We rent out solar measuring stations to firms planning solar farms, and we need our own two-axis sun tracker with a shading ball. It has to keep a pyrheliometer pointed at the sun and keep the detector of a pyranometer in shadow, about 5° across as the detector sees it. The units get hard use: up and down several times a year, off trucks, set up on rough pads by whoever is on shift, then left alone in rain, dust and anything from -30 to +50 °C. Plan on 300 a year. With both radiometers on, it should stay under 22 kg so that two people can place it easily.

The pyrheliometer is a 53 mm tube, and the pyranometer takes two M5 screws 65 mm apart from below. Customers also hang their own instruments on it, so allow 15 kg balanced about the elevation axis, half on each side, plus 5 kg on top. We need 24 N m in elevation and 12 N m in azimuth for wind and lopsided loads, steps of 0.01° or finer, a full circle in azimuth in 90 seconds at most, and elevation from 5° below the horizon to straight overhead. In clear sky it should hold the sun within 0.02°. Supply is 24 V DC and 20 W at most, sealing is IP65. Our pads have three M8 anchors on a 381 mm circle, and nothing may swing further than 750 mm from the centre, because other instruments stand around it. The depot must be able to swap a drive without rebuilding the whole thing.

We have a machine shop, a paint line and an assembly room. Within reach are moulders, extruders, board assemblers, sheet-metal and welding shops, gear cutters, print bureaus and foundries of most kinds.

## Design

**Putting the shadow where the detector is**

The shadow comes first, because it sets the reach. A 40 mm ball 470 mm from the detector covers 2 × atan(20/470) = 4.9°. A 55 mm ball at 650 mm would give the same angle, but its arms would reach 180 mm further out, and I have only 750 mm.

A ball fixed rigidly to the elevation arms circles the elevation axis, so the detector would have to sit on that axis, inside the body. I use a parallelogram instead. Two drive arms carry a cross rod 470 mm ahead of the axis. The ball arm hangs on that rod, and a lower link of the same 470 mm keeps it leaning back at 45°. The ball is 174 mm up and 174 mm back from the rod, and the detector has the same offset from the elevation axis, so the ball circles the detector. The furthest point is the ball arm's tail, 680 mm from the column with the arms level.

Counterweights balance the linkage. With tails of only 50 mm the two arms would weigh 0.32 kg each at 0.215 m, which is 1.4 N m, and about 0.4 kg at the rod adds 1.8 N m. That 3.2 N m would come on top of the 24 N m asked for, and the drives cannot spare it. So the arms run on to 210 mm behind the axis, which brings the 3.2 down to 2.9 N m, and each tail is clamped between two steel blocks. Blocks and screws weigh 1.87 kg at 160 mm, and 1.87 × 9.81 × 0.16 = 2.9 N m the other way.

**Three drives in one body**

One elevation drive would have to give 24 N m continuously. A size 14 strain wave gear is good for 14 N m, so I put one at each end and step them together. Azimuth gets the same unit, so the depot stocks one gear and one motor. A worm gear would need its backlash managed in gusts.

With 400 half steps a turn and 100:1, a step is 360/40,000 = 0.009°. The motor gives 0.3 N m at 0.45 A, and 0.3 × 100 × 60% = 18 N m peak at each output, against 12 N m rated. At 6°/s the motor turns at only 100 rpm, and a full circle takes 60 s.

Each gear's cross roller bearing locates its shaft and takes the thrust. One ball bearing in the cover, about 45 mm away, is the second support, with a wave spring to take out its play. A 7.5 kg instrument 224 mm from the centre puts 73.6 N × 0.102 m = 7.5 N m on the outer bearing, about 5 MPa in the 25 mm shaft. Two 4 mm dowels drive each arm plate: 18 N m over an 18 mm circle is 1 kN a pin, or 80 MPa in shear.

In azimuth the shaft stands still on the tripod and the body turns round it. An M10 screw draws the hub onto the shaft with 22 kN, and 22 kN × 0.15 × 8.75 mm gives 29 N m by friction.

The elevation axis sits 65 mm ahead of the column. The azimuth motor then stands behind the elevation motors with 8.6 mm between them. On one centre line its body, which ends 325 mm above the feet, would run into their undersides at 318 mm. The two elevation motors' rear shafts end 3 mm apart, which sets the body's width.

Each drive is built on its own cover and goes in as a module. The 82 mm gear plate is 113.5 mm across its rounded corners and passes the 122 mm bore.

**Castings, and what stays plate and bar**

The housing joins three bored seats, an electronics box, a GPS tower and four posts. Welding it would mean long seams to keep tight and bores to pull straight afterwards. At 300 a year a die-casting tool is hard to justify, so housing and tripod are sand cast in A356. The housing has walls of about 5 mm, 1° of draft, a parting plane through the elevation axis and 2.5 mm of stock in each bore. The tripod's column is cored and its legs are channels.

The three round covers are turned 6061, because spigot, bearing and seal must share one axis. Shafts are turned 303 stainless, since seals run on them in the rain. The instrument mount's plates are milled 6061. The linkage's arms and link are sawn bar and square tube with drilled or reamed pivots, painted black. Its counterweights are sawn 303 stainless bar, left bare, because it needs no paint against rust. The rear cover and the retainers are laser cut. The pivots run in flanged acetal bushes, which need no grease in dust.

**Pointing, water and leads**

The pyrheliometer lies in two V-blocks on a table that swings and nods at the front and is trimmed by screws at the rear. Wave washers take the play out of the rear support, and a pinch screw does it in front. GPS and clock give the sun's place, and a four-quadrant sensor on the mount trims it.

The three round covers seal on 2.5 mm O-rings squeezed to 1.9 mm. The rear cover and GPS lid sit on sponge, with shims as stops. Lip seals face the weather, and the elevation ones come out from outside once the arm plate is off. A breather in the floor evens the pressure and drains condensate.

The supply socket is on the turning body, so there is no slip ring. The cable hangs slack enough for a full turn. The sun sensor's lead passes over the right shaft in two loops. The right counterweight swings past the second loop with some 20 mm to spare. Inside, every lead but the earth plugs into the face of one board, and different kinds of lead have different plugs.

Assembly starts with the three drive modules on the bench. They go into the housing from below and from the ends, then electronics and rear cover follow. The body is screwed to the tripod, then come mount, top plate, linkage and radiometers. To swap an elevation drive, the depot unscrews the drive arms and that side's arm plate, opens the rear cover to unplug the leads, and removes four cover screws. Jacking threads push the cover off.

**Check against the brief**

- Shadow about 5°: met, 4.9°.
- Swing within 750 mm: met, 680 mm.
- Mass under 22 kg: to be weighed. I estimate 20.3 kg with both radiometers, as modelled, which leaves 1.7 kg for the brakes, the wider body they need and the other changes.
- 24 N m in elevation: met by calculation for a load that both sides share. The two outputs are rated for 2 × 12 = 24 N m together, and the counterweights cancel the linkage's 2.9 N m. Without them, and with short tails, the linkage would take 3.2 and leave 20.8. Little torque crosses from one side to the other, so a load on one side alone has 12 N m to hold it: is that enough?
- 12 N m in azimuth: met by calculation, at the drive's rating. Torque in the cold is to be tested, on all three drives.
- 15 kg on the arms: met by calculation on the pad. The joint to watch is the mount's 10 mm wide seat, where 73.6 N × 78.5 mm = 5.8 N m over 5 mm puts 193 N on each of six M4 screws. A 10 g bump on a truck would make that 1.9 kN, so heavy instruments travel separately. Someone will forget, which is why there are six: 1.9 kN is half of what an M4 yields at, and three screws would have to take 3.9 kN each.
- 5 kg on top: met. It overhangs the rear posts by 54 mm, about 8 MPa in the 3 mm plate, which yields at about 190.
- Steps of 0.01°: met, 0.009°. Holding the sun within 0.02°: to be tested.
- Full circle in 90 s: met by calculation, 60 s. Elevation: met, -15° to +95°.
- 24 V, 20 W: to be tested. Three motors lose 3 × 2 × 0.45² × 6.6 = 8 W in their windings. I estimate 12 W while slewing lightly loaded, and rated torque on all three adds about 6 W, which leaves 2 W to hold the brakes off. Two small brakes usually want more; azimuth can then wait while the arms slew, which saves 2 W of torque and 2 W in its windings.
- IP65 and -30 to +50 °C: to be tested. Bought units are ordered for -40 to +80 °C.
- Anchors: missed. The three holes are on 381 mm, but a top nut tightened with none under the foot can crack the leg.
- Radiometers: met, V-blocks for the 53 mm tube and two holes 65 mm apart.
- Drive swap: met by the modules. For azimuth, four column screws free the body and, once the leads are unplugged, six more the neck cover.
- 300 a year: the processes suit it; not costed.

Some weak spots stay open. There is no brake or encoder, so lost steps show only at the origin sensors, which the tracker must therefore find again every night, or in the sun sensor, and an unbalanced load may sag with the power off. That can trap a hand, so both elevation motors need power-off brakes, whose width, weight and watts have to be worked out. Azimuth has no hard stop, so someone turning the body by hand can wind up the cable. It needs a stop just past the full turn, which has to be worked out. A knock that overcomes the table's springs can shift the pointing by 0.02°. That is all the brief allows, and the sun sensor, which is not on the table, can't see it, so the table's rear support needs a lock. At the lower stop the lower link closes to 27° on the ball arm and passes it at 1.2 mm. The arm has no knob, which would come within 1.5 mm of the link, but the bare corner can still crush a finger. A guard must cover it. Its shape has to be worked out, because it must follow the link through the whole swing and leave no new gap that closes.

The anchors lie inside the levelling screws, so each foot needs a nut run up under it before the top nut is tightened. Without it I allow 4 N m at most, which already takes the leg to half its yield. A spanner soon exceeds that, and a cracked leg can tip the tracker, so hollow levelling screws must go round the anchors. Their size, how far the anchors have to stand up through them, and a tipping sum for the narrower stance have to be worked out. The housing's neck wall and end flanges are hard to feed as they freeze, so I will section and leak-test the first castings.

**Trapped hands, cracked legs**

The brakes, the guard and the hollow levelling screws are not in the model that follows. All three hold up its release, for safety. The azimuth stop and the table's lock are missing too, and must be drawn before then.

design.py (build123d, millimetres) builds the pieces and their assembly, and ends with product, the parts list, where each made piece names the folder of its shop programs. Its other words: bodies: what moves as one, the first standing still; joins: how the copies of a body hold; joints: a tree, each at 0 in the pose drawn; loops: pins that close a linkage; couples: gears, screws, belts and cables; cables: drawn only; order: each copy with the way it comes from, and how far; show: about six seconds of the product at work; carries: the load of its use; yearly: how many are made in a year; spec: the ratings, loads, sizes and flows of such a product; drives: what moves each axis; tools: tool points with their payload; unit: two parts of one bought reducer or screw; tolerances: datums, sizes and fits that matter, by piece. Part 1 of 4:

FILE: design.py
"""Two-axis sun tracker with shading ball: tripod, body with three strain wave drives, instrument mount and shade linkage."""

import functools
import math

from build123d import *


# ---------------------------------------------------------------- axes and pose
AXIS_Y, AXIS_Z = -65, 346  # the elevation axis, ahead of the column and above the floor
ELEVATION = 34
ELEVATION_RANGE = (-15, 95)
AZIMUTH_RANGE = (-180, 180)  # counted in steps from the origin sensor, which is covered over one half and clear over the other; a search gives up after half a turn
RATIO = 100  # 400 half steps x 100: 0.009 degrees a step

# ---------------------------------------------------------------- threads and fits
PITCH = {2: 0.4, 2.5: 0.45, 3: 0.5, 4: 0.7, 5: 0.8, 6: 1, 10: 1.5}
CLEAR = {2: 2.4, 2.5: 2.9, 3: 3.4, 4: 4.5, 5: 5.5, 6: 6.6, 8: 9, 10: 11}
COUNTERBORE = {4: 7.5, 6: 11, 10: 17.5}
SUNK_HEAD = 2.24  # ISO 10642 head, in screw diameters
SLIP = 0.04  # what a spigot or journal is under its bore
PRESS = {4: 0.02, 10: 0.03}  # what a reamed hole is under its dowel
SEAT_OVER = 0.01  # what a k5 seat is over its bearing's bore
CLOSE = 0.05  # what a reamed hole is over the screw that it guides
LEAD_IN = 0.5
EDGE, CAST_EDGE = 0.3, 0.5  # how far the edges of cut faces are broken: on bar and plate, and on the two castings
DRAFT = 1

# ---------------------------------------------------------------- tripod
LEG_ANGLES = (90, 210, 330)  # the first leg carries the level and points to the pole
FOOT_R, FOOT_W, FOOT_T, FOOT_FROM = 225, 40, 20, 173
# Three M8 anchors. After levelling, a nut is run up under each foot and a second drawn down on it, so that no leg is bent over its levelling screw.
# A foot with no nut under it takes 4 N m at most: 2.5 kN, and 43 MPa in the leg, which is half of what the casting yields at.
ANCHOR_CIRCLE = 381
CROTCH_R, CROTCH_ROUND, LEG_ROUND = 41, 12, 3
HUB_D, HUB_TOP, ARCH = 78, 45, 17
COLUMN_D, CONE_TOP = 45, 110
COLUMN_FLANGE_D, COLUMN_FLANGE_T, COLUMN_TOP = 80, 10, 170
COLUMN_CIRCLE, COLUMN_PILOT_D = 65, 32
TRIPOD_WALL, CHANNEL_FROM, CHANNEL_TO = 8, 46, 112  # the column is cored and the legs are channels
LEVEL_R, LEVEL_Z, LEVEL_FLANGE_D, LEVEL_FLANGE_T, LEVEL_CIRCLE = 140, 24, 35, 2, 28
LEVELLING_SCREW_L, LEVELLING_HEAD_Z = 40, 42  # M10, backed off

# ---------------------------------------------------------------- housing
BARREL_D = 135
WALL = 5
FLANGE_D, FLANGE_T, FLANGE_BLEND = 150, 10, 2
FLANGE_CIRCLE, SEAT_D, SEAT_L = 138, 122, 12
BODY_W, END_COVER_T = 269, 8
END_FACE = BODY_W / 2 - END_COVER_T
NECK_FACE = 206
BOX_W, BOX_ROUND = 225, 3
REAR_Y, REAR_W, REAR_H, REAR_T, REAR_ROUND = 91, 240, 150, 4, 4
GASKET_T, GASKET_SET, SPONGE_SET = 1.5, 1.2, 1  # free; rubber under the panel parts and sponge under the covers as squeezed
REAR_FACE = REAR_Y - REAR_T - SPONGE_SET
REAR_FLANGE_FROM = 73.5
REAR_SCREWS = [(x, z) for x in (-114, 0, 114) for z in (-69, 0, 69) if x or z]  # the rear cover's eight screws
ROOM_W, ROOM_H = BOX_W - 2 * WALL - 2, BARREL_D - 2 * WALL
POST_D, POST_TOP = 16, 431
POSTS = [(x, y) for x in (-100, 100) for y in (-45, 55)]
TOWER_W, TOWER_ROUND, TOWER_MOUTH, TOWER_LEDGE = 90, 4, 66, 17
TOWER_Y = AXIS_Y - BARREL_D / 2 + TOWER_W / 2
LID_TOP, LID_T, LID_SCREW_PITCH = 428, 8, 79
TOWER_TOP = LID_TOP - LID_T - SPONGE_SET
TOWER_HOLE_PITCH, TOWER_HOLE_Z = 40, 407
PAD_W, PAD_H, PAD_Y, PAD_HOLE_PITCH = 52, 20, -85, 30
PAD_Z = NECK_FACE + PAD_H / 2
SIDE_HOLE_Y, SIDE_HOLE_PITCH = 33, 70  # accessory threads in the box's sides
FEED_RIB_W, FEED_RIB_H, FEED_RIB_TO = 10, 5, 81  # a rib feeds each of their bosses from the rear flange as the casting freezes
SOCKET_X, SOCKET_Y, SOCKET_HOLE_D, SOCKET_SEAT_D = 87, 50, 20.5, 31
SOCKET_SEAT_Z = AXIS_Z - BARREL_D / 2 + 0.5
CHASSIS_Y, LUG_W, LUG_L = 40, 10, 13  # lugs for the electronics, twice as thick as the wall
CHASSIS_SCREWS = [(x, z) for x in (-62, 62) for z in (-56, 56)]
COVER_GRIP, COVER_THREAD = 3.9, 7.2  # under the heads of the M4x10 cover screws, and their thread in the flanges
SEAT_STOCK = 2.5  # what the core leaves in the three bores

# ---------------------------------------------------------------- drive module
# Heights are measured from the inner face of the cover that carries the module.
SPIGOT_L = 6
RING_GROOVE_D, RING_GROOVE = 118.2, (-4.8, -1.5)
RING_BORE, RING_CORD = 118, 2.5  # ISO 3601 O-ring, squeezed by a quarter
BOSS_TOP, RETAINER_T = 3, 2
HUB_FROM, HUB_TO, HUB_WAIST_D, HUB_FLANGE_T = 20, 37, 27, 4
DISC_D, DISC_T, DISC_CORE_D, ACCESS_D = 64, 3, 46, 6.2
ELEVATION_GAP, AZIMUTH_GAP = 134, 180  # what is cut from the rim of each disc
FLAG_EDGE, AZIMUTH_EDGE = (180 - gap / 2 for gap in (ELEVATION_GAP, AZIMUTH_GAP))  # the discs' edges, to either side of x
STAND_H, STAND_T, STAND_W, STAND_FOOT_W, STAND_FOOT_H = 40, 8, 60, 82, 8
STAND_OFFSET, STAND_PITCH, STAND_FOOT_PITCH, STAND_DOWEL_PITCH = 37, 50, 72, 30
PLATE_W, PLATE_T = 82, 6
GEAR_D, GEAR_PILOT_D, GEAR_CIRCLE, GEAR_L, GEAR_BACK_D = 73, 56, 65, 18, 44  # size 14 cup gear
OUTPUT_D, OUTPUT_CIRCLE, OUTPUT_PILOT_D, OUTPUT_PILOT_L = 42, 34, 24, 1.5
GEAR_Z = STAND_H + PLATE_T
ADAPTER_Z, ADAPTER_T, ADAPTER_RECESS = GEAR_Z + GEAR_L, 8, 2
WAVE_SCREW_Z, WAVE_SCREW_ANGLE = ADAPTER_Z + 4, 22.5
MOTOR_Z = ADAPTER_Z + ADAPTER_T
MOTOR_W, MOTOR_L, MOTOR_FLANGE_T, MOTOR_PITCH, MOTOR_PILOT_D, MOTOR_SHAFT_D = 56.4, 41, 5, 47.14, 38.1, 6.35  # NEMA 23
SENSOR_R, SENSOR_Z, SENSOR_PITCH, SENSOR_EAR_T, SENSOR_H = 50, 15, 19, 3, 12
SENSOR_BLOCK_L, SENSOR_BLOCK_W = 26, 8
STOP_R, STOP_D, STOP_L, STOP_DEPTH = 31.5, 10, 35, 10
# Angles on the end covers. At each limit one edge of the disc leaves a sensor, and 3 degrees further the other meets the stop pin.
ZENITH_ANGLE, HORIZON_ANGLE = ELEVATION_RANGE[1] - FLAG_EDGE, ELEVATION_RANGE[0] + FLAG_EDGE
ORIGIN_ANGLE = 180 - HORIZON_ANGLE  # the left side's mirror image of the horizon sensor
STOP_ANGLES = (180 + sum(ELEVATION_RANGE) / 2, -sum(ELEVATION_RANGE) / 2)  # right, left

# Each shaft is screwed to its gear's output, whose preloaded cross roller bearing locates it and takes the thrust.
# Its second support is one sealed ball bearing in the cover, some 45 away. The inner ring is pressed onto a k5 seat; the outer slides in an H7 bore,
# where a wave spring takes out the bearing's play and the tolerance of the stack. The gear centres itself on this bearing before the plate's screws are tightened.
# The lip seals are packed with grease and face the weather.
SPRING_H, RING_FLOAT = 2, 0.5  # the wave spring as fitted, and the free way of the outer ring away from it

# elevation: shaft, disc and flange in one piece, a 6805 bearing, and a 25x32x5 lip seal that is changed from outside
SHAFT_D, SHAFT_SPAN, SHAFT_CIRCLE, SHAFT_PILOT_D, SHAFT_PILOT_L = 25, 291, 18, 8, 3
DOWEL_D, DOWEL_L, DOWEL_OUT, DOWEL_ANGLE = 4, 10, 4, 45  # two dowels clock each shaft's end, and two locate each drive leg
END_ZERO = END_FACE - SPIGOT_L
SHAFT_END = END_ZERO - SHAFT_SPAN / 2
END_BEARING, END_SEAL, END_SPRING = (25, 37, 7), (25, 32, 5), (31, 36.5)
END_BOSS_D, END_RETAINER_CIRCLE, END_RETAINER_BORE = 52, 45, 34
END_LAND_D = 30  # passes the sleeve that backs the inner ring while the shaft is pressed in
END_BEARING_Z = BOSS_TOP - RING_FLOAT - END_BEARING[2]

# azimuth: a 6005 bearing and a 30x40x7 lip seal; an M10 screw draws the hub onto the shaft's end with 22 kN, which holds 30 N m by friction
NECK_ZERO = NECK_FACE + SPIGOT_L
NECK_COVER_T, NECK_STEP_D, NECK_STEP_Z = 10, 120, 182
SEAL_PLATE_T, SEAL_PLATE_CIRCLE = 2, 100
NECK_BEARING, NECK_SEAL, NECK_SPRING = (25, 47, 12), (30, 40, 7), (39, 46.5)
NECK_BOSS_D, NECK_RETAINER_CIRCLE, NECK_RETAINER_BORE, NECK_LAND_D = 64, 56, 38, 36
NECK_BEARING_Z = BOSS_TOP - SPRING_H - NECK_BEARING[2]
AZIMUTH_FLANGE_T, AZIMUTH_PILOT_L, HUB_SOCKET_L = 9, 3, 2.5
DRAW_SCREW_D, DRAW_SCREW_L, DRAW_SCREW_Z = 10, 70, -35
BREATHER_R, BREATHER_ANGLE, BREATHER_THREAD, BREATHER_SEAT_D, BREATHER_SUNK = 48, 160, 12, 18, 15  # in the body's floor, to even the pressure and let condensate out

# ---------------------------------------------------------------- electrics
# Places on the rear cover, chassis and board are as seen from behind, from the height of the elevation axis.
LAMPS, LAMP_D = [(89, 50), (89, 35)], 8
FUSE_AT, FUSE_D = (85, 11), 12
SERIAL_AT, SERIAL_D, SERIAL_FLANGE, SERIAL_FLANGE_T, SERIAL_PITCH = (84, -24), 18, 30, 3, 23
PANEL_PLAY = 0.3
CHASSIS_W, CHASSIS_H, CHASSIS_T = 140, 121, 2
STANDOFF_D, STANDOFF_L = 4.2, 8
BOARD_W, BOARD_H, BOARD_T, BOARD_ROUND = 130, 100, 1.6, 3
BOARD_SCREWS = [(x, y) for x in (-60, 60) for y in (-45, 45)]
SUPPLY_SIZE, SUPPLY_UP, SUPPLY_PITCH = (99, 64, 36), 40, 74
WINDOW_D, WINDOW_T, ANTENNA_ROOM_D, GPS_PITCH = 36, 2, 30, 42
# The board's headers: series, ways and place. VH carries the supply (0.75 mm2), XH the motors (0.25 mm2), PH signals.
# Only leads of one kind share a size of plug: 2 ways for the lamps, 4 for the GPS, 5 for the serial socket, 6 for the sun sensor.
HEADER_PITCH, VH_HOLE_D = {"VH": 3.96, "XH": 2.5, "PH": 2}, 1.7
HEADER_H = {"VH": 16.5, "XH": 10, "PH": 8}  # with the plug in
HEADERS = {
    "Inlet header": ("VH", 3, 38, 16), "Fuse header": ("VH", 2, 38, 29),
    "GPS header": ("PH", 4, 56, 34), "Supply header": ("VH", 4, 56, 18), "Left motor header": ("XH", 4, 56, -4),
    "Serial header": ("PH", 5, 56, -20), "Left origin header": ("PH", 3, 56, -35),
    "GPS lamp header": ("PH", 2, 42, 44), "Power lamp header": ("PH", 2, 49, 44),
    "Horizon header": ("PH", 3, -56, 35), "Zenith header": ("PH", 3, -56, 25), "Right motor header": ("XH", 4, -56, 12),
    "Azimuth motor header": ("XH", 4, -56, -3), "Sun sensor header": ("PH", 6, -56, -19), "Azimuth origin header": ("PH", 3, -56, -33),
}

# ---------------------------------------------------------------- instrument mount
# Sizes are in the elevation frame: x along the axis, y to the rear, z up from the axis when the sun is on the horizon.
ARM_PLATE_W, ARM_PLATE_T, ARM_PLATE_TOP, ARM_PLATE_BEVEL, ARM_PLATE_HOLES, ARM_PLATE_SUNK = 100, 10, 20, 25, 60, 4.4
BASE_TOP, BASE_T = -30, 8
BASE_FROM = SHAFT_SPAN / 2
BASE_TO = BASE_FROM + 124.5
BASE_NECK, BASE_SIDE, BASE_FRONT, BASE_REAR, BASE_EAR = 181, 264, -70, 81, 39
BASE_WINDOW, BASE_WINDOW_Y, BASE_GAP_W, BASE_GAP_Y = (50, 80), -6, 38, 48
BASE_SCREWS_Y, BASE_SUNK = (-40, -24, -8, 8, 24, 40), {4: 4.2, 6: 6.2}
PAYLOAD_X, PAYLOAD_Y = (160, 173), (-20, 20)  # four M5 under the left foot, for that side's instrument
SIGHT_X = 224  # the line of the radiometer and the sun sensor
TABLE_W, TABLE_L, TABLE_T, TABLE_TOP, TABLE_HOLE_PITCH = 60, 135, 6, -2.5, 32
VEE_W, VEE_H, VEE_T, VEE_ROOT, VEE_LAND, VEE_Y, VEE_PITCH = 42, 18, 6, 6, 2, (-50, 46), 28
# Neither support of the table has side play. In front a screw pinches the cap's cheeks onto the post's tongue; at the rear one wave washer
# presses the trunnion against its inner block, and another clamps it on the thumb screw with about 200 N, so that this still turns
PIVOT_Y, PIVOT_D, TONGUE_W, PIVOT_SCREW_D, PIVOT_STUD_L = -61, 12, 6, 3, 14.5
CAP_W, CAP_L, CAP_T, CAP_PITCH, CLEVIS_W, CLEVIS_H = 40, 13, 6, 26, 11, 13
WAVE_GAP = 0.7  # the fitted height of the trunnion's wave washers
TRIM_Y, TRIM_ROD_Y, TRIM_ROD_L, TRIM_ROD_END = 59, 76, 75, 269
TRUNNION_Z, TRUNNION_D, TRUNNION_L, TRUNNION_FLATS, JOURNAL_D, JOURNAL_L = -14, 12, 14, 9, 5, 8
BLOCK_L, BLOCK_W, BLOCK_H, BLOCK_PITCH = 22, 17, 11, 10.6
BLOCK_X = TRUNNION_L / 2 + BLOCK_L / 2
SLIDER_W, SLIDER_L, SLIDER_H, SLIDER_FROM = 14, 30, 11, 52
THUMB_Z, THUMB_L = -52, 50
HOLDER_W, HOLDER_H, HOLDER_T, HOLDER_Y, HOLDER_PITCH, HOLDER_NOTCH, HOLDER_SEAT_D = 48, 60, 8, -65, 32, (18, 14), 10
SUN_Z, SUN_D, SUN_L, SUN_FLANGE_D, SUN_FLANGE_T, SUN_CIRCLE, SUN_GAP = -77, 34, 50, 45, 8, 39, 5
SUN_WINDOW, SUN_GLASS = (15, 1), (5, 1)
# The spot stays on the diode to 15 degrees, and one step moves it by 12 counts. The diode is centred to 0.7 degrees; the aiming screws' holes allow 1.5.
SUN_BORE, SUN_STOP_D, APERTURE_D, APERTURE_T, SUN_LEVER, AIM_HOLE_D = 23, 12, 3, 2, 12, 4.2
DIODE_H, CARRIER_T, DIODE_SCREW_R, DIODE_SCREW_ANGLES = 4, 1.6, 8.75, (15, 165)  # the uneven screws let it in one way only
APERTURE_Z = SUN_L - SUN_WINDOW[1] - SUN_GLASS[1] - APERTURE_T
SUN_BORE_L = APERTURE_Z + APERTURE_T / 2 - SUN_LEVER - DIODE_H
SUN_CAP_D, SUN_CAP_T, SUN_DOME_R = 26, 2, 15
SUN_SPIGOT_TOP, SUN_GROOVE_D, SUN_GROOVE, SUN_RING = 8, 20.7, (4, 6), (20.5, 1.5)  # the cap's O-ring
GLAND_AT, GLAND_FLAT, GLAND_THREAD, GLAND_SEAT_D, LEAD_D = 23, 15, 12, 20, 6.5
TUBE_D, TUBE_WAIST_D, HOOD_D, HOOD_FROM = 53, 40, 56, -60  # the pyrheliometer's case
VEE_SLOPE = math.atan2(VEE_H - VEE_ROOT, VEE_W / 2 - VEE_LAND)
TUBE_Z = TABLE_TOP + VEE_ROOT + TUBE_D / 2 / math.cos(VEE_SLOPE)

# ---------------------------------------------------------------- top plate and shade linkage
TOP_W, TOP_L, TOP_T, TOP_LIP, TOP_BEND_R = 230, 272, 3, 12.5, 3
TOP_FRONT = AXIS_Y
LINK_L, LINK_DROP, SHADE_RISE = 470, 130, 174  # the ball arm leans back 45 degrees, so each offset holds for y and z alike
BALL_ARM_LEAN = 45
DOME_Y, DOME_Z, DOME_PITCH = AXIS_Y + SHADE_RISE, AXIS_Z + SHADE_RISE, 65
TAIL_L, BALL_L = (size / math.sin(math.radians(BALL_ARM_LEAN)) for size in (LINK_DROP, SHADE_RISE))
BAR, BAR_WALL, ARM_X, ARM_NOSE, ARM_TAIL, ARM_SCREWS_Y = 15, 1.5, 172, 10, 210, (-38, 38)
WEIGHT_W, WEIGHT_L, WEIGHT_H, WEIGHT_SUNK, WEIGHT_SCREWS_Y = 20, 100, 30, 12, (135, 185)  # the counterweights above and below each drive arm's tail
BAR_ROUND, RISER_NOSE, RISER_TAIL = 0.5, 68, 50
ROD_D, ROD_SEAT, ROD_RING = 8, 2, (7.9, 12, 2)
BUSH_WALL, BUSH_L, BUSH_FLANGE_D, BUSH_FLANGE_T, SLEEVE_D = 1, 4.5, 15, 1, 10  # flanged plain bearings in the three pivots
BUSH_D, LINK_BUSH_D = ROD_D + 2 * BUSH_WALL, SLEEVE_D + 2 * BUSH_WALL
BUSH_PRESS, BUSH_PLAY = 0.06, 0.15  # what a free bush is over its seat, and its bore over the shaft; the bore closes as it is pressed in
COLLAR_D, COLLAR_L, END_PLAY = 25, 13, 0.2
LOWER_T, LOWER_NOSE = 10, 8
SLEEVE_L = LOWER_T + 2 * (BUSH_FLANGE_T + END_PLAY)
LOWER_X = BAR / 2 + SLEEVE_L / 2
BALL_ARM_TOP, BALL_ARM_END, STEM_CAP_T = 205, 10, 3
PLUG_W, PLUG_L, PLUG_CAP_W, PLUG_CAP_T = 11.8, 64, 16, 3
PLUG_SCREW_AT = -140  # on the flank away from the lower link
BALL_D, BALL_FLAT, STEM_D, STEM_IN, STEM_SCREWS, STEM_THREAD_L = 40, 18, 11.8, 45, (15, 35), 27
BALL_THREAD_L = 22
BRACKET_T, BRACKET_PITCH = 10, 12
BRACKET_X = BAR / 2 + SLEEVE_L
BRACKET_REACH = PAD_Y - (AXIS_Y - LINK_DROP)

UP = (Align.CENTER, Align.CENTER, Align.MIN)
DOWN = (Align.CENTER, Align.CENTER, Align.MAX)
FLIP = Rot(180, 0, 0)
SLOPE = math.tan(math.radians(DRAFT))


# ================================================================ features that many pieces share
def outline(points, plane=Plane.XY, corner=fillet):
    """A closed sketch through the points; a third number rounds that corner, or chamfers it."""
    with BuildSketch(plane) as sketch:
        Polygon(*(point[:2] for point in points), align=None)
        for x, y, *size in points:
            if size:
                corner(sketch.vertices().sort_by_distance((x, y, 0))[0], *size)
    return sketch.sketch


def turned(points, mode=Mode.ADD, corner=chamfer):
    """Revolves a half section (radius, height, chamfer) about z."""
    revolve(outline(points, Plane.XZ, corner), Axis.Z, mode=mode)


def slab(w, h, radius, z0, z1, at=(0, 0), mode=Mode.ADD):
    """A rounded rectangle, extruded from z0 to z1."""
    with BuildSketch(Plane.XY.offset(z0)) as sketch, Locations(at):
        RectangleRounded(w, h, radius)
    extrude(sketch.sketch, z1 - z0, mode=mode)


def hole(d, depth):
    """A hole that goes down from each current location."""
    Cylinder(d / 2, depth, align=DOWN, mode=Mode.SUBTRACT)


def tapped(d, depth):
    """A blind thread, drilled one and a half pitches deeper."""
    hole(d, depth)
    hole(d - PITCH[d], depth + 1.5 * PITCH[d] + 0.05)


def counterbored(d, depth, sunk):
    hole(CLEAR[d], depth)
    hole(COUNTERBORE[d], sunk)


def countersunk(d, depth):
    hole(CLEAR[d], depth)
    Cone(CLEAR[d] / 2, SUNK_HEAD * d / 2, (SUNK_HEAD * d - CLEAR[d]) / 2, align=DOWN, mode=Mode.SUBTRACT)


def polar(radius, angle):
    return radius * math.cos(math.radians(angle)), radius * math.sin(math.radians(angle))


def ring_of(circle, count, z=0, start=0):
    """Places on a bolt circle."""
    return [Pos(*polar(circle / 2, start + 360 * k / count), z) for k in range(count)]


def square_of(pitch, z=0, at=(0, 0)):
    return [Pos(at[0] + x * pitch / 2, at[1] + y * pitch / 2, z) for x in (-1, 1) for y in (-1, 1)]


def pair_of(pitch, y=0, z=0):
    return [Pos(side * pitch / 2, y, z) for side in (-1, 1)]


def under(places):
    """The same places, facing down."""
    return [place * FLIP for place in places]


def facing(at, way):
    """A place whose z points the given way."""
    return Plane(origin=at, z_dir=way).location


def radial(angle, radius, z):
    """A place round the z axis that faces outward."""
    return Rot(0, 0, angle) * Pos(radius, 0, z) * Rot(0, 90, 0)


# ================================================================ frames
RIGHT = Plane((END_ZERO, AXIS_Y, AXIS_Z), (0, -1, 0), (-1, 0, 0)).location  # the three drive modules, z inward
LEFT = Plane((-END_ZERO, AXIS_Y, AXIS_Z), (0, 1, 0), (1, 0, 0)).location
NECK = Plane((0, 0, NECK_ZERO), (0, 1, 0), (0, 0, 1)).location
TILT = Pos(0, AXIS_Y, AXIS_Z) * Rot(-ELEVATION, 0, 0)


def behind(y):
    """The frame of what is seen from the rear, at that depth."""
    return Plane((0, y, AXIS_Z), (-1, 0, 0), (0, 1, 0)).location


# ================================================================ tripod
LEVEL_PLACE = Pos(*polar(LEVEL_R, LEG_ANGLES[0]), LEVEL_Z)
LEVEL_SCREWS = ring_of(LEVEL_CIRCLE, 3, start=90)


def leg_plan():
    corners = []
    for angle in LEG_ANGLES:
        leg = [(FOOT_FROM, -FOOT_W / 2, 200), (FOOT_R + FOOT_W / 2, -FOOT_W / 2, FOOT_W / 2 - 1), (FOOT_R + FOOT_W / 2, FOOT_W / 2, FOOT_W / 2 - 1),
               (FOOT_FROM, FOOT_W / 2, 200), (*polar(CROTCH_R, 60), CROTCH_ROUND)]
        corners += [(*tuple(Vector(x, y).rotate(Axis.Z, angle))[:2], *radius) for x, y, *radius in leg]
    return outline(corners)


@functools.cache
def tripod_skin(sole=0):
    """Legs, cone, column, flange and the level's pad; the legs go on below the floor by sole."""
    tip = FOOT_R + FOOT_W
    with BuildPart() as skin:
        extrude(leg_plan().moved(Pos(0, 0, -sole)), HUB_TOP + 5 + sole, taper=DRAFT)
        turned([(0, -sole), (tip, -sole), (tip, FOOT_T), (FOOT_FROM, FOOT_T, 30), (HUB_D / 2 - 8, HUB_TOP + 1.5), (0, HUB_TOP + 1.5)], Mode.INTERSECT, fillet)
        flanks = [face for face in skin.faces() if abs(face.normal_at().Z) < 0.1]
        tops = [edge for face in skin.faces() if face.normal_at().Z > 0.9 for edge in face.edges()]
        fillet([edge for edge in tops if any(edge in face.edges() for face in flanks)], LEG_ROUND)
        under_flange = COLUMN_TOP - COLUMN_FLANGE_T
        turned([(0, HUB_TOP - 8), (HUB_D / 2 + 1, HUB_TOP - 8), (HUB_D / 2, HUB_TOP), (COLUMN_D / 2, CONE_TOP), (COLUMN_D / 2, under_flange, 3),
                (COLUMN_FLANGE_D / 2, under_flange, 1), (COLUMN_FLANGE_D / 2, COLUMN_TOP), (0, COLUMN_TOP)], corner=fillet)
        with Locations(LEVEL_PLACE):
            Cone(LEVEL_FLANGE_D / 2 + 2, LEVEL_FLANGE_D / 2, 4, align=DOWN)
    return skin.part


def tripod_hollow(sole=0):
    """The arch under the legs, their channels and the column's bore."""
    bore = COLUMN_D / 2 - TRIPOD_WALL
    fall = (HUB_TOP - FOOT_T) / (FOOT_FROM - HUB_D / 2)
    half = lambda r: polar(CROTCH_R, 60)[1] + (FOOT_W / 2 - polar(CROTCH_R, 60)[1]) * (r - CROTCH_R / 2) / (FOOT_FROM - CROTCH_R / 2) - TRIPOD_WALL
    with BuildPart() as channel:
        extrude(outline([(r, side * half(r), 6) for r, side in ((CHANNEL_FROM, -1), (CHANNEL_TO, -1), (CHANNEL_TO, 1), (CHANNEL_FROM, 1))]), HUB_TOP, taper=2)
        split(bisect_by=Plane((HUB_D / 2, 0, HUB_TOP - TRIPOD_WALL - 1), z_dir=(fall, 0, 1)), keep=Keep.BOTTOM)
        fillet(channel.faces().sort_by(Axis.Z)[-1].edges(), 3)
    with BuildPart() as hollow:
        turned([(0, -sole - 1), (FOOT_FROM, -sole - 1), (FOOT_FROM, 0), (CROTCH_R, ARCH), (HUB_D / 2 - TRIPOD_WALL, ARCH, 3), (HUB_D / 2 - TRIPOD_WALL - 1, HUB_TOP),
                (bore, CONE_TOP), (bore - 0.5, COLUMN_TOP + sole + 1), (0, COLUMN_TOP + sole + 1)], corner=fillet)
        with Locations([Rot(0, 0, angle) for angle in LEG_ANGLES]):
            add(channel.part)
    return hollow.part


def make_tripod():
    with BuildPart() as tripod:
        add(tripod_skin())
        sole, *_, flange = tripod.faces().filter_by(Plane.XY).sort_by(Axis.Z)
        chamfer(sole.edges() + flange.edges(), CAST_EDGE)
        add(tripod_hollow(), mode=Mode.SUBTRACT)
        turned([(0, COLUMN_TOP - 5), (COLUMN_PILOT_D / 2, COLUMN_TOP - 5), (COLUMN_PILOT_D / 2, COLUMN_TOP - LEAD_IN),
                (COLUMN_PILOT_D / 2 + LEAD_IN, COLUMN_TOP), (0, COLUMN_TOP)], Mode.SUBTRACT)
        with Locations(ring_of(COLUMN_CIRCLE, 4, COLUMN_TOP)):
            hole(CLEAR[6], COLUMN_FLANGE_T)
        with Locations(ring_of(ANCHOR_CIRCLE, 3, FOOT_T, LEG_ANGLES[0])):
            hole(CLEAR[8], FOOT_T)
        with Locations(ring_of(2 * FOOT_R, 3, FOOT_T, LEG_ANGLES[0])):
            hole(10, FOOT_T)
        with Locations(LEVEL_PLACE):
            Cylinder(LEVEL_FLANGE_D / 2 + 0.5, FOOT_T, align=UP, mode=Mode.SUBTRACT)
            with Locations(LEVEL_SCREWS):
                tapped(2.5, 7)
    return tripod.part


# ================================================================ housing
BARREL_AXIS = Axis((0, AXIS_Y, AXIS_Z), (1, 0, 0))
BARREL_SECTION = Plane((0, AXIS_Y, AXIS_Z), (1, 0, 0), (0, 0, 1))
BOX_SECTION = Plane((0, AXIS_Y, AXIS_Z), (-1, 0, 0), (0, 1, 0))
SIDE_HOLES = [facing((side * BOX_W / 2, SIDE_HOLE_Y, AXIS_Z + z * SIDE_HOLE_PITCH / 2), (side, 0, 0)) for side in (-1, 1) for z in (-1, 1)]


@functools.cache
def housing_skin():
    """Barrel, rear box, neck, tower, posts and pad. The flask parts at the elevation axis."""
    r, rim, back = BARREL_D / 2, FLANGE_D / 2, END_FACE - FLANGE_T
    with BuildPart() as skin:
        half = [(back - FLANGE_BLEND, r, 3), (back, rim, 1.5), (END_FACE, rim), (END_FACE, 0)]
        revolve(outline([(-x, *rest) for x, *rest in reversed(half)] + half, BARREL_SECTION), BARREL_AXIS)
        side = [(BOX_W / 2 - SLOPE * r, -r, BOX_ROUND), (BOX_W / 2, 0), (BOX_W / 2 - SLOPE * r, r, BOX_ROUND)]
        extrude(outline(side + [(-x, *rest) for x, *rest in reversed(side)], BOX_SECTION), REAR_FACE - AXIS_Y - 1)
        with BuildPart():
            with BuildSketch(Plane(behind(REAR_FACE))):
                RectangleRounded(REAR_W, REAR_H, REAR_ROUND)
            extrude(amount=REAR_FLANGE_FROM - REAR_FACE - 1)
            thin = REAR_FLANGE_FROM + SLOPE * REAR_H
            wedge = [(thin, AXIS_Z - REAR_H), (REAR_Y, AXIS_Z - REAR_H), (REAR_Y, AXIS_Z + REAR_H), (thin, AXIS_Z + REAR_H), (REAR_FLANGE_FROM, AXIS_Z)]
            extrude(outline(wedge, Plane.YZ), REAR_W, both=True, mode=Mode.INTERSECT)
        fillet([edge for edge in skin.edges() if abs(edge.center().Y - REAR_FLANGE_FROM) < 2 and abs(edge.center().X) < BOX_W / 2 + 0.1 and abs(edge.center().Z - AXIS_Z) < r + 0.1], BOX_ROUND)
        turned([(0, NECK_FACE), (rim, NECK_FACE), (rim, NECK_FACE + FLANGE_T, 1.5), (r, NECK_FACE + FLANGE_T + FLANGE_BLEND, 3), (r, AXIS_Z - r / 2), (0, AXIS_Z - r / 2)], corner=fillet)
        fillet([edge for edge in skin.edges() if abs(Vector(*tuple(edge @ 0.3)[:2]).length - r) < 0.01 and edge.bounding_box().min.Z > AXIS_Z - r - 0.1], BOX_ROUND)
        pad = [(-PAD_W / 2, -PAD_H / 2), (PAD_W / 2, -PAD_H / 2), (PAD_W / 2, PAD_H / 2, 3), (-PAD_W / 2, PAD_H / 2, 3)]
        extrude(outline(pad, Plane((0, PAD_Y, PAD_Z), (-1, 0, 0), (0, 1, 0))), -PAD_Y - r / 2)
        with BuildSketch(Plane.XY.offset(AXIS_Z)), Locations((0, TOWER_Y)):
            lean = SLOPE * (TOWER_TOP - AXIS_Z)
            RectangleRounded(TOWER_W + 2 * lean, TOWER_W + 2 * lean, TOWER_ROUND + lean)
        extrude(amount=TOWER_TOP - AXIS_Z, taper=DRAFT)
        with BuildPart(mode=Mode.PRIVATE) as post:
            roof = AXIS_Z + r
            turned([(0, roof - 3), (POST_D / 2 + 2.8, roof - 3), (POST_D / 2 + 2.7, roof), (POST_D / 2 + 0.4, roof + 2.5), (POST_D / 2, POST_TOP), (0, POST_TOP)])
        with Locations(POSTS):
            add(post.part)
    return skin.part


@functools.cache
def housing_room(past=1):
    """What the core leaves free, running out of all five openings by past."""
    r, mouth = BARREL_D / 2 - WALL, SEAT_D / 2 - SEAT_STOCK
    with BuildPart() as room:
        half = [(END_FACE - SEAT_L - 8, r), (END_FACE - SEAT_L, mouth), (END_FACE + past, mouth), (END_FACE + past, 0)]
        revolve(outline([(-x, *rest) for x, *rest in reversed(half)] + half, BARREL_SECTION), BARREL_AXIS)
        with BuildSketch(BOX_SECTION):
            RectangleRounded(ROOM_W, ROOM_H, BOX_ROUND)
        extrude(amount=REAR_FACE + past - AXIS_Y)
        turned([(0, NECK_FACE - past), (mouth, NECK_FACE - past), (mouth, NECK_FACE + SEAT_L), (r, NECK_FACE + SEAT_L + 8), (r, AXIS_Z - r / 2), (0, AXIS_Z - r / 2)])
        slab(TOWER_W - 2 * WALL - 1, TOWER_W - 2 * WALL - 1, 6, AXIS_Z, TOWER_TOP - TOWER_LEDGE, (0, TOWER_Y))
        slab(TOWER_MOUTH, TOWER_MOUTH, 8, AXIS_Z, TOWER_TOP + past, (0, TOWER_Y))
        for x, z in CHASSIS_SCREWS:
            with BuildSketch(Plane(behind(CHASSIS_Y - LUG_L))), Locations((x, z + math.copysign(LUG_W / 2, z))):
                RectangleRounded(LUG_W, 2 * LUG_W, 4)
            extrude(amount=LUG_L + 1.5, mode=Mode.SUBTRACT)
        with Locations(SIDE_HOLES):
            Cone(6, 9, 14, align=DOWN, mode=Mode.SUBTRACT)
        flank = [(ROOM_W / 2 + 1, FEED_RIB_W), (ROOM_W / 2, FEED_RIB_W), (ROOM_W / 2, FEED_RIB_W / 2, BOX_ROUND), (ROOM_W / 2 - FEED_RIB_H, FEED_RIB_W / 2, BOX_ROUND / 2)]
        rib = outline([(x, -z, *rest) for x, z, *rest in reversed(flank)] + flank)
        with BuildSketch(Plane(behind(SIDE_HOLE_Y))), GridLocations(0, SIDE_HOLE_PITCH, 1, 2), PolarLocations(0, 2):
            add(rib)
        extrude(amount=FEED_RIB_TO - SIDE_HOLE_Y, mode=Mode.SUBTRACT)
    return room.part


def cover_seat(depth):
    """The bore that takes a cover's spigot, with the lead-in for its O-ring."""
    hole(SEAT_D, depth)
    Cone(SEAT_D / 2, SEAT_D / 2 + 1, 1, align=DOWN, mode=Mode.SUBTRACT)


END_FACES = [frame * Pos(0, 0, -SPIGOT_L) * FLIP for frame in (RIGHT, LEFT)]
NECK_FLANGE = NECK * Pos(0, 0, -SPIGOT_L) * FLIP


def make_housing():
    with BuildPart() as housing:
        add(housing_skin())
        add(housing_room(), mode=Mode.SUBTRACT)
        flats = housing.faces().filter_by(GeomType.PLANE)
        ends = [face for face in flats if abs(abs(face.center().X) - END_FACE) < 0.01]
        levels = [face for face in flats.filter_by(Plane.XY) if round(face.center().Z) in (NECK_FACE, TOWER_TOP, POST_TOP)]
        rear = flats.sort_by(Axis.Y)[-1]
        shoulder = [edge for face in flats for edge in face.edges() if abs(edge.center().Y - REAR_FLANGE_FROM) < 2
                    and (abs(edge.center().X) > REAR_W / 2 - REAR_ROUND or abs(edge.center().Z - AXIS_Z) > REAR_H / 2 - REAR_ROUND)]
        chamfer([*(edge for face in ends + levels for edge in face.outer_wire().edges()), *rear.edges(), *shoulder], CAST_EDGE)
        for face, screws, start in ((END_FACES[0], 4, 0), (END_FACES[1], 4, 0), (NECK_FLANGE, 6, 30)):
            with Locations(face):
                cover_seat(SEAT_L + 6)
                with Locations(ring_of(FLANGE_CIRCLE, screws, start=start)):
                    tapped(4, COVER_THREAD)
        with Locations(behind(REAR_FACE)), Locations(REAR_SCREWS):
            tapped(4, 8.1)
        with Locations(behind(CHASSIS_Y)):
            Box(CHASSIS_W + 4, CHASSIS_H + 2, 3, align=UP, mode=Mode.SUBTRACT)
            with Locations(CHASSIS_SCREWS):
                tapped(4, 9.2)
        with Locations([(x, y, POST_TOP) for x, y in POSTS]):
            tapped(4, 10.2)
        with Locations(square_of(LID_SCREW_PITCH, TOWER_TOP, (0, TOWER_Y))):
            tapped(3, 7.6)
        front = TOWER_Y - TOWER_W / 2 - 0.5
        with Locations([facing((side * TOWER_HOLE_PITCH / 2, front, TOWER_HOLE_Z), (0, -1, 0)) for side in (-1, 1)]):
            tapped(4, 7)
        with Locations([facing((side * PAD_HOLE_PITCH / 2, PAD_Y, PAD_Z), (0, -1, 0)) for side in (-1, 1)]):
            tapped(5, 11.2)
        with Locations(SIDE_HOLES):
            tapped(5, 9)
        with Locations(pair_of(2 * SOCKET_X, SOCKET_Y, SOCKET_SEAT_Z)):
            hole(SOCKET_SEAT_D, 1)
            Cylinder(SOCKET_HOLE_D / 2, WALL + 1, align=UP, mode=Mode.SUBTRACT)
    return housing.part


# ================================================================ covers
def cover_spigot():
    """Half section of a cover's spigot with its O-ring groove, from the flange inward."""
    r, root = (SEAT_D - SLIP) / 2, RING_GROOVE_D / 2
    return [(r, -SPIGOT_L), (r, RING_GROOVE[0]), (root, RING_GROOVE[0]), (root, RING_GROOVE[1]), (r, RING_GROOVE[1]), (r, 0, LEAD_IN)]


def sensor_place(angle, z=0):
    return Rot(0, 0, angle) * Pos(SENSOR_R, 0, z) * Rot(0, 0, 90)


STAND_PLACES = [Pos(0, -STAND_OFFSET), Pos(0, STAND_OFFSET)]
PLATE_SCREWS = pair_of(STAND_PITCH, -STAND_OFFSET) + pair_of(STAND_PITCH, STAND_OFFSET)
END_COVER_FACE = -SPIGOT_L - END_COVER_T
NECK_COVER_FACE = -SPIGOT_L - NECK_COVER_T
NECK_BOTTOM = NECK_STEP_Z - NECK_ZERO


def dowel_seats():
    """Press seats for dowels, at the current locations."""
    hole(DOWEL_D - PRESS[DOWEL_D], DOWEL_L - DOWEL_OUT + 0.6)


def dowel_sockets():
    """The holes that slide onto them."""
    hole(DOWEL_D + SLIP / 2, DOWEL_OUT + 0.6)


def make_end_cover():
    """One piece for both sides: it has the holes for the sensors and the stop pin of each."""
    land, seal, bearing = END_LAND_D / 2, END_SEAL[1] / 2, END_BEARING[1] / 2
    seal_floor, spring_floor = END_COVER_FACE + END_SEAL[2], END_BEARING_Z - SPRING_H
    with BuildPart() as cover:
        turned([(seal, END_COVER_FACE, LEAD_IN), (FLANGE_D / 2, END_COVER_FACE, 1), (FLANGE_D / 2, -SPIGOT_L, EDGE), *cover_spigot(), (END_BOSS_D / 2, 0),
                (END_BOSS_D / 2, BOSS_TOP, EDGE), (bearing, BOSS_TOP, LEAD_IN), (bearing, spring_floor), (land, spring_floor), (land, seal_floor), (seal, seal_floor)])
        with Locations(under(ring_of(FLANGE_CIRCLE, 4, END_COVER_FACE))):
            counterbored(4, END_COVER_T, END_COVER_T - COVER_GRIP)
        with Locations(under(ring_of(FLANGE_CIRCLE, 4, END_COVER_FACE, 45))):
            hole(4, END_COVER_T)  # jacking threads
        with Locations(ring_of(END_RETAINER_CIRCLE, 4, BOSS_TOP, 45)):
            tapped(3, 7)
        with Locations(pair_of(STAND_FOOT_PITCH, -STAND_OFFSET) + pair_of(STAND_PITCH, STAND_OFFSET)):
            tapped(4, 9.2)
        with Locations(pair_of(STAND_DOWEL_PITCH, -STAND_OFFSET)):
            dowel_seats()
        with Locations([sensor_place(angle) for angle in (ZENITH_ANGLE, HORIZON_ANGLE, ORIGIN_ANGLE)]), Locations(pair_of(SENSOR_PITCH)):
            tapped(3, 8)
        with Locations([polar(STOP_R, angle) for angle in STOP_ANGLES]):
            hole(STOP_D - PRESS[STOP_D], STOP_DEPTH + 0.6)
    return cover.part


BREATHER_AT = polar(BREATHER_R, BREATHER_ANGLE)


def make_neck_cover():
    """Its boss keeps condensate from the bearing."""
    land, seal, bearing = NECK_LAND_D / 2, NECK_SEAL[1] / 2, NECK_BEARING[1] / 2
    seal_floor, bearing_floor = NECK_BOTTOM + NECK_SEAL[2], NECK_BEARING_Z - RING_FLOAT
    with BuildPart() as cover:
        turned([(seal, NECK_BOTTOM, LEAD_IN), (NECK_STEP_D / 2, NECK_BOTTOM, EDGE), (NECK_STEP_D / 2, NECK_COVER_FACE), (FLANGE_D / 2, NECK_COVER_FACE, 1),
                (FLANGE_D / 2, -SPIGOT_L, EDGE), *cover_spigot(), (NECK_BOSS_D / 2, 0), (NECK_BOSS_D / 2, BOSS_TOP, EDGE), (bearing, BOSS_TOP, LEAD_IN),
                (bearing, bearing_floor), (land, bearing_floor), (land, seal_floor), (seal, seal_floor)])
        with Locations(under(ring_of(FLANGE_CIRCLE, 6, NECK_COVER_FACE, 30))):
            counterbored(4, NECK_COVER_T, NECK_COVER_T - COVER_GRIP)
        with Locations(under(ring_of(SEAL_PLATE_CIRCLE, 4, NECK_BOTTOM))):
            tapped(4, 9.2)
        with Locations(Pos(*BREATHER_AT, NECK_BOTTOM) * FLIP):
            hole(BREATHER_SEAT_D, BREATHER_SUNK)
            hole(BREATHER_THREAD, -NECK_BOTTOM)
        with Locations(ring_of(NECK_RETAINER_CIRCLE, 4, BOSS_TOP, 45)):
            tapped(3, 7)
        with Locations(STAND_PLACES):
            with Locations(pair_of(STAND_FOOT_PITCH)):
                tapped(4, 9.2)
            with Locations(pair_of(STAND_DOWEL_PITCH)):
                dowel_seats()
        with Locations(sensor_place(0)), Locations(pair_of(SENSOR_PITCH)):
            tapped(3, 8)
    return cover.part


def flat_ring(outside, bore, thickness, circle, screw, start):
    with BuildPart() as ring:
        with BuildSketch():
            Circle(outside / 2)
            Circle(bore / 2, mode=Mode.SUBTRACT)
            with Locations(ring_of(circle, 4, start=start)):
                Circle(CLEAR[screw] / 2, mode=Mode.SUBTRACT)
        extrude(amount=thickness)
    return ring.part


def make_seal_plate():
    with BuildPart() as plate:
        add(flat_ring(NECK_STEP_D, NECK_SEAL[0] + 4, SEAL_PLATE_T, SEAL_PLATE_CIRCLE, 4, 0))
        with Locations((*BREATHER_AT, SEAL_PLATE_T)):
            hole(BREATHER_SEAT_D, SEAL_PLATE_T)
    return plate.part


def make_end_retainer():
    return flat_ring(END_BOSS_D, END_RETAINER_BORE, RETAINER_T, END_RETAINER_CIRCLE, 3, 45)


def make_neck_retainer():
    return flat_ring(NECK_BOSS_D, NECK_RETAINER_BORE, RETAINER_T, NECK_RETAINER_CIRCLE, 3, 45)


def make_rear_cover():
    with BuildPart() as cover:
        slab(REAR_W, REAR_H, REAR_ROUND, 0, REAR_T)
        with Locations(Pos(0, 0, REAR_T)):
            for places, d in ((REAR_SCREWS, CLEAR[4]), (LAMPS, LAMP_D + PANEL_PLAY), ([FUSE_AT], FUSE_D + PANEL_PLAY),
                              ([SERIAL_AT], SERIAL_D + PANEL_PLAY), (square_of(SERIAL_PITCH, at=SERIAL_AT), 3)):
                with Locations(places):
                    hole(d, REAR_T)
    return cover.part


def gasket(outside, opening, screws, screw):
    """Closed-cell EPDM sponge. Its holes grip the shim washers that the screws draw the cover down on."""
    with BuildPart() as sheet:
        with BuildSketch():
            RectangleRounded(*outside)
            RectangleRounded(*opening, mode=Mode.SUBTRACT)
            with Locations(screws):
                Circle(screw, mode=Mode.SUBTRACT)
        extrude(amount=GASKET_T)
    return sheet.part


def make_rear_gasket():
    return gasket((REAR_W, REAR_H, REAR_ROUND), (ROOM_W, ROOM_H, BOX_ROUND), REAR_SCREWS, 4)


def make_lid_gasket():
    return gasket((TOWER_W, TOWER_W, TOWER_ROUND), (TOWER_MOUTH, TOWER_MOUTH, 8), square_of(LID_SCREW_PITCH), 3)


def make_gps_lid():
    with BuildPart() as lid:
        slab(TOWER_W, TOWER_W, TOWER_ROUND, 0, LID_T)
        chamfer(lid.faces().sort_by(Axis.Z)[-1].edges(), 1)
        with Locations((0, 0, LID_T)):
            hole(ANTENNA_ROOM_D, LID_T)
            hole(WINDOW_D, WINDOW_T)
            with Locations(square_of(LID_SCREW_PITCH)):
                countersunk(3, LID_T)
        with Locations(under(pair_of(GPS_PITCH))):
            tapped(2, 5)
    return lid.part


def make_lid_window():
    with BuildPart() as window:
        Cylinder(WINDOW_D / 2 - 0.15, WINDOW_T, align=UP)
    return window.part


# ================================================================ drive module
def output_flange():
    """Half section from the disc's underside on: disc, waist, flange and the seat for the gear's pilot."""
    waist, flange, recess = HUB_WAIST_D / 2, HUB_TO - HUB_FLANGE_T, HUB_TO - OUTPUT_PILOT_L
    return [(DISC_D / 2, HUB_FROM), (DISC_D / 2, HUB_FROM + DISC_T), (waist, HUB_FROM + DISC_T), (waist, flange), (OUTPUT_D / 2, flange),
            (OUTPUT_D / 2, HUB_TO, EDGE), (OUTPUT_PILOT_D / 2, HUB_TO, EDGE), (OUTPUT_PILOT_D / 2, recess), (0, recess)]


def flag_and_holes(edge):
    """The gap in the disc, whose edges switch the sensors, and the holes for the gear's screws and their driver."""
    with BuildSketch(Plane.XY.offset(HUB_FROM)) as gap:
        Polygon((0, 0), polar(2 * DISC_D, edge), (-2 * DISC_D, 0), polar(2 * DISC_D, -edge), align=None)
        Circle(DISC_CORE_D / 2, mode=Mode.SUBTRACT)
        fillet(gap.vertices().sort_by_distance((0, 0, 0))[:2], 3.5)
    extrude(gap.sketch, DISC_T, mode=Mode.SUBTRACT)
    with Locations(ring_of(OUTPUT_CIRCLE, 6, HUB_TO, 30)):
        hole(CLEAR[3], HUB_FLANGE_T)
    with Locations(ring_of(OUTPUT_CIRCLE, 6, HUB_FROM + DISC_T, 30)):
        hole(ACCESS_D, DISC_T)


def make_elevation_shaft():
    """Runs from the gear's output to the arm plate. The edges of its disc also meet the stop pin."""
    pilot, track, seat = (SHAFT_PILOT_D - SLIP) / 2, (SHAFT_D - SLIP) / 2, (END_BEARING[0] + SEAT_OVER) / 2
    shoulder = END_BEARING_Z + END_BEARING[2]
    with BuildPart() as shaft:
        turned([(0, SHAFT_END - SHAFT_PILOT_L), (pilot, SHAFT_END - SHAFT_PILOT_L, LEAD_IN), (pilot, SHAFT_END), (track, SHAFT_END, LEAD_IN), (track, END_BEARING_Z - 1),
                (seat, END_BEARING_Z), (seat, shoulder), (HUB_WAIST_D / 2, shoulder), (HUB_WAIST_D / 2, HUB_FROM), *output_flange()])
        flag_and_holes(FLAG_EDGE)
        with Locations(under(ring_of(SHAFT_CIRCLE, 4, SHAFT_END))):
            tapped(4, 7.6)
        with Locations(under(ring_of(SHAFT_CIRCLE, 2, SHAFT_END, DOWEL_ANGLE))):
            dowel_seats()
    return shaft.part


AZIMUTH_FOOT, AZIMUTH_TOP = COLUMN_TOP - NECK_ZERO, HUB_FROM + HUB_SOCKET_L

def make_azimuth_shaft():
    pilot, seat, end = (COLUMN_PILOT_D - SLIP) / 2, (NECK_BEARING[0] + SEAT_OVER) / 2, (SHAFT_D - SLIP) / 2
    bottom, flange, seat_top = AZIMUTH_FOOT - AZIMUTH_PILOT_L, AZIMUTH_FOOT + AZIMUTH_FLANGE_T, NECK_BEARING_Z + NECK_BEARING[2]
    with BuildPart() as shaft:
        turned([(0, bottom), (pilot, bottom, LEAD_IN), (pilot, AZIMUTH_FOOT), (COLUMN_FLANGE_D / 2, AZIMUTH_FOOT, EDGE), (COLUMN_FLANGE_D / 2, flange, EDGE),
                (NECK_SEAL[0] / 2, flange), (NECK_SEAL[0] / 2, NECK_BEARING_Z, LEAD_IN), (seat, NECK_BEARING_Z), (seat, seat_top), (end, seat_top + 1),
                (end, AZIMUTH_TOP, LEAD_IN), (0, AZIMUTH_TOP)])
        with Locations(Pos(0, 0, bottom) * FLIP):
            counterbored(DRAW_SCREW_D, AZIMUTH_TOP - bottom, DRAW_SCREW_Z - bottom)
        with Locations(ring_of(SHAFT_CIRCLE, 2, AZIMUTH_TOP)):
            dowel_seats()
        with Locations(ring_of(COLUMN_CIRCLE, 4, flange, AZIMUTH_EDGE)):
            hole(6, AZIMUTH_FLANGE_T)
    return shaft.part


def make_output_hub():
    """Joins the azimuth gear's output to its shaft. Its flag covers half a turn, so that the one sensor always tells on which side the origin lies."""
    with BuildPart() as hub:
        turned([(0, AZIMUTH_TOP), (SHAFT_D / 2, AZIMUTH_TOP), (SHAFT_D / 2, HUB_FROM, EDGE), *output_flange()])
        flag_and_holes(AZIMUTH_EDGE)
        with Locations((0, 0, HUB_TO)):
            hole(DRAW_SCREW_D, HUB_TO - HUB_FROM)
        with Locations(under(ring_of(SHAFT_CIRCLE, 2, AZIMUTH_TOP))):
            dowel_sockets()
    return hub.part


def make_drive_leg():
    foot, body = STAND_FOOT_W / 2, STAND_W / 2
    with BuildPart() as leg:
        side = [(foot, 0), (foot, STAND_FOOT_H), (body, STAND_FOOT_H, 2.2), (body, STAND_H)]
        extrude(outline(side + [(-x, *rest) for x, *rest in reversed(side)], Plane.XZ), STAND_T / 2, both=True)
        with Locations(pair_of(STAND_FOOT_PITCH, z=STAND_FOOT_H)):
            hole(CLEAR[4], STAND_FOOT_H)
        with Locations(pair_of(STAND_PITCH, z=STAND_H)):
            tapped(4, 9.2)
        with Locations(under(pair_of(STAND_DOWEL_PITCH))):
            dowel_sockets()
    return leg.part


def make_drive_plate():
    with BuildPart() as plate:
        slab(PLATE_W, PLATE_W, 3, 0, PLATE_T)
        with Locations((0, 0, PLATE_T)):
            hole(GEAR_PILOT_D, PLATE_T)
            Cone(GEAR_PILOT_D / 2, GEAR_PILOT_D / 2 + EDGE, EDGE, align=DOWN, mode=Mode.SUBTRACT)
            with Locations(ring_of(GEAR_CIRCLE, 6) + PLATE_SCREWS):
                hole(CLEAR[4], PLATE_T)
    return plate.part


def make_motor_adapter():
    pilot, recess = MOTOR_PILOT_D / 2, GEAR_BACK_D / 2
    with BuildPart() as adapter:
        turned([(recess, 0, EDGE), (GEAR_D / 2, 0, EDGE), (GEAR_D / 2, ADAPTER_T, EDGE), (pilot, ADAPTER_T, EDGE), (pilot, ADAPTER_RECESS), (recess, ADAPTER_RECESS)])
        with Locations(ring_of(GEAR_CIRCLE, 4, ADAPTER_T)):
            hole(CLEAR[4], ADAPTER_T)
        with Locations(square_of(MOTOR_PITCH, ADAPTER_T)):
            hole(4, ADAPTER_T)
        with Locations(radial(WAVE_SCREW_ANGLE, GEAR_D / 2, WAVE_SCREW_Z - ADAPTER_Z + 0.5)):
            hole(4.2, GEAR_D / 2)  # way to the wave generator's set screw
    return adapter.part


def make_sensor_block():
    with BuildPart() as block:
        Box(SENSOR_BLOCK_L, SENSOR_BLOCK_W, SENSOR_Z, align=UP)
        with Locations(pair_of(SENSOR_PITCH, z=SENSOR_Z)):
            hole(CLEAR[3], SENSOR_Z)
    return block.part


# ================================================================ electronics
STANDOFF_PLACES = [Pos(x, y) for x, y in BOARD_SCREWS]


def make_chassis():
    with BuildPart() as chassis:
        slab(CHASSIS_W, CHASSIS_H, 3, 0, CHASSIS_T)
        with Locations((0, 0, CHASSIS_T)):
            for places, d in ((CHASSIS_SCREWS, CLEAR[4]), (BOARD_SCREWS, STANDOFF_D), (pair_of(SUPPLY_PITCH, SUPPLY_UP), CLEAR[3])):
                with Locations(places):
                    hole(d, CHASSIS_T)
    return chassis.part


def pole(name, number):
    """Where that pole lies along its header."""
    series, ways, *_ = HEADERS[name]
    return (number - (ways + 1) / 2) * HEADER_PITCH[series]


def make_controller_board():
    with BuildPart() as board:
        slab(BOARD_W, BOARD_H, BOARD_ROUND, 0, BOARD_T)
        with Locations([(x, y, BOARD_T) for x, y in BOARD_SCREWS]):
            hole(3.2, BOARD_T)
        with Locations([(x, y + pole(name, k + 1), BOARD_T) for name, (series, ways, x, y) in HEADERS.items() if series == "VH" for k in range(ways)]):
            hole(VH_HOLE_D, BOARD_T)
    return board.part


# ================================================================ instrument mount
BASE_PLATE_X = BASE_FROM + ARM_PLATE_T / 2
BASE_MID = BASE_TOP - BASE_T / 2
TABLE_UNDER = TABLE_TOP - TABLE_T
PIVOT_Z = TABLE_UNDER - 3  # so close under the table that the nut cannot turn


def make_arm_plate():
    """Lies with its shaft side down; its y is up on the tracker."""
    half = ARM_PLATE_W / 2
    with BuildPart() as plate:
        side = [(half, BASE_TOP), (half, ARM_PLATE_TOP - ARM_PLATE_BEVEL), (half - ARM_PLATE_BEVEL, ARM_PLATE_TOP)]
        extrude(outline(side + [(-x, y) for x, y in reversed(side)]), ARM_PLATE_T)
        with Locations(ring_of(SHAFT_CIRCLE, 4, ARM_PLATE_T)):
            counterbored(4, ARM_PLATE_T, ARM_PLATE_SUNK)
        with Locations(pair_of(ARM_PLATE_HOLES, z=ARM_PLATE_T)):
            hole(4, ARM_PLATE_T)  # for accessories
        with Locations(FLIP):
            hole(SHAFT_PILOT_D, SHAFT_PILOT_L + 1)
        with Locations(under(ring_of(SHAFT_CIRCLE, 2, start=-DOWEL_ANGLE))):
            dowel_sockets()
        with Locations([facing((y, BASE_TOP, ARM_PLATE_T / 2), (0, -1, 0)) for y in BASE_SCREWS_Y]):
            tapped(4, 9.4)
    return plate.part


def base_holes():
    """The screws from below into the arm plate, and through the riser into the drive arm."""
    with Locations(under([Pos(BASE_PLATE_X - BASE_FROM, y) for y in BASE_SCREWS_Y])):
        counterbored(4, BASE_T, BASE_SUNK[4])
    with Locations(under([Pos(ARM_X - BASE_FROM, y) for y in ARM_SCREWS_Y])):
        counterbored(6, BASE_T, BASE_SUNK[6])


def make_mount_base():
    """Its x runs outward from the shaft's end."""
    neck, side, end, sight = (x - BASE_FROM for x in (BASE_NECK, BASE_SIDE, BASE_TO, SIGHT_X))
    half, gap = ARM_PLATE_W / 2, BASE_GAP_W / 2
    with BuildPart() as base:
        extrude(outline([(0, -half), (neck, -half, 4), (neck, BASE_FRONT), (side, BASE_FRONT), (side, BASE_EAR, 4), (end, BASE_EAR), (end, BASE_REAR),
                         (sight + gap, BASE_REAR), (sight + gap, BASE_GAP_Y, 4), (sight - gap, BASE_GAP_Y, 4), (sight - gap, BASE_REAR),
                         (neck, BASE_REAR), (neck, half, 4), (0, half)]), BASE_T)
        slab(*BASE_WINDOW, 5, 0, BASE_T, (sight, BASE_WINDOW_Y), Mode.SUBTRACT)
        base_holes()
        with Locations((sight, 0, BASE_T)):
            with Locations((0, PIVOT_Y)):
                hole(6 + CLOSE, BASE_T)
            with Locations(pair_of(HOLDER_PITCH, HOLDER_Y)):
                counterbored(4, BASE_T, BASE_SUNK[4])
        with Locations(facing((end, TRIM_ROD_Y, BASE_T / 2), (1, 0, 0))):
            hole(4.2, end - sight)
        with Locations(facing((neck, TRIM_ROD_Y, BASE_T / 2), (-1, 0, 0))):
            hole(4, sight - neck)
            hole(CLEAR[4], 12)
    return base.part


def make_arm_foot():
    """On the left it carries the riser, and its underside takes the plate of a second instrument."""
    with BuildPart() as foot:
        Box(ARM_X + BAR / 2 - BASE_FROM, ARM_PLATE_W, BASE_T, align=(Align.MIN, Align.CENTER, Align.MIN))
        base_holes()
        with Locations([(x - BASE_FROM, y, BASE_T) for x in PAYLOAD_X for y in PAYLOAD_Y]):
            hole(5, BASE_T)
    return foot.part


RISER_H = -BAR / 2 - BASE_TOP
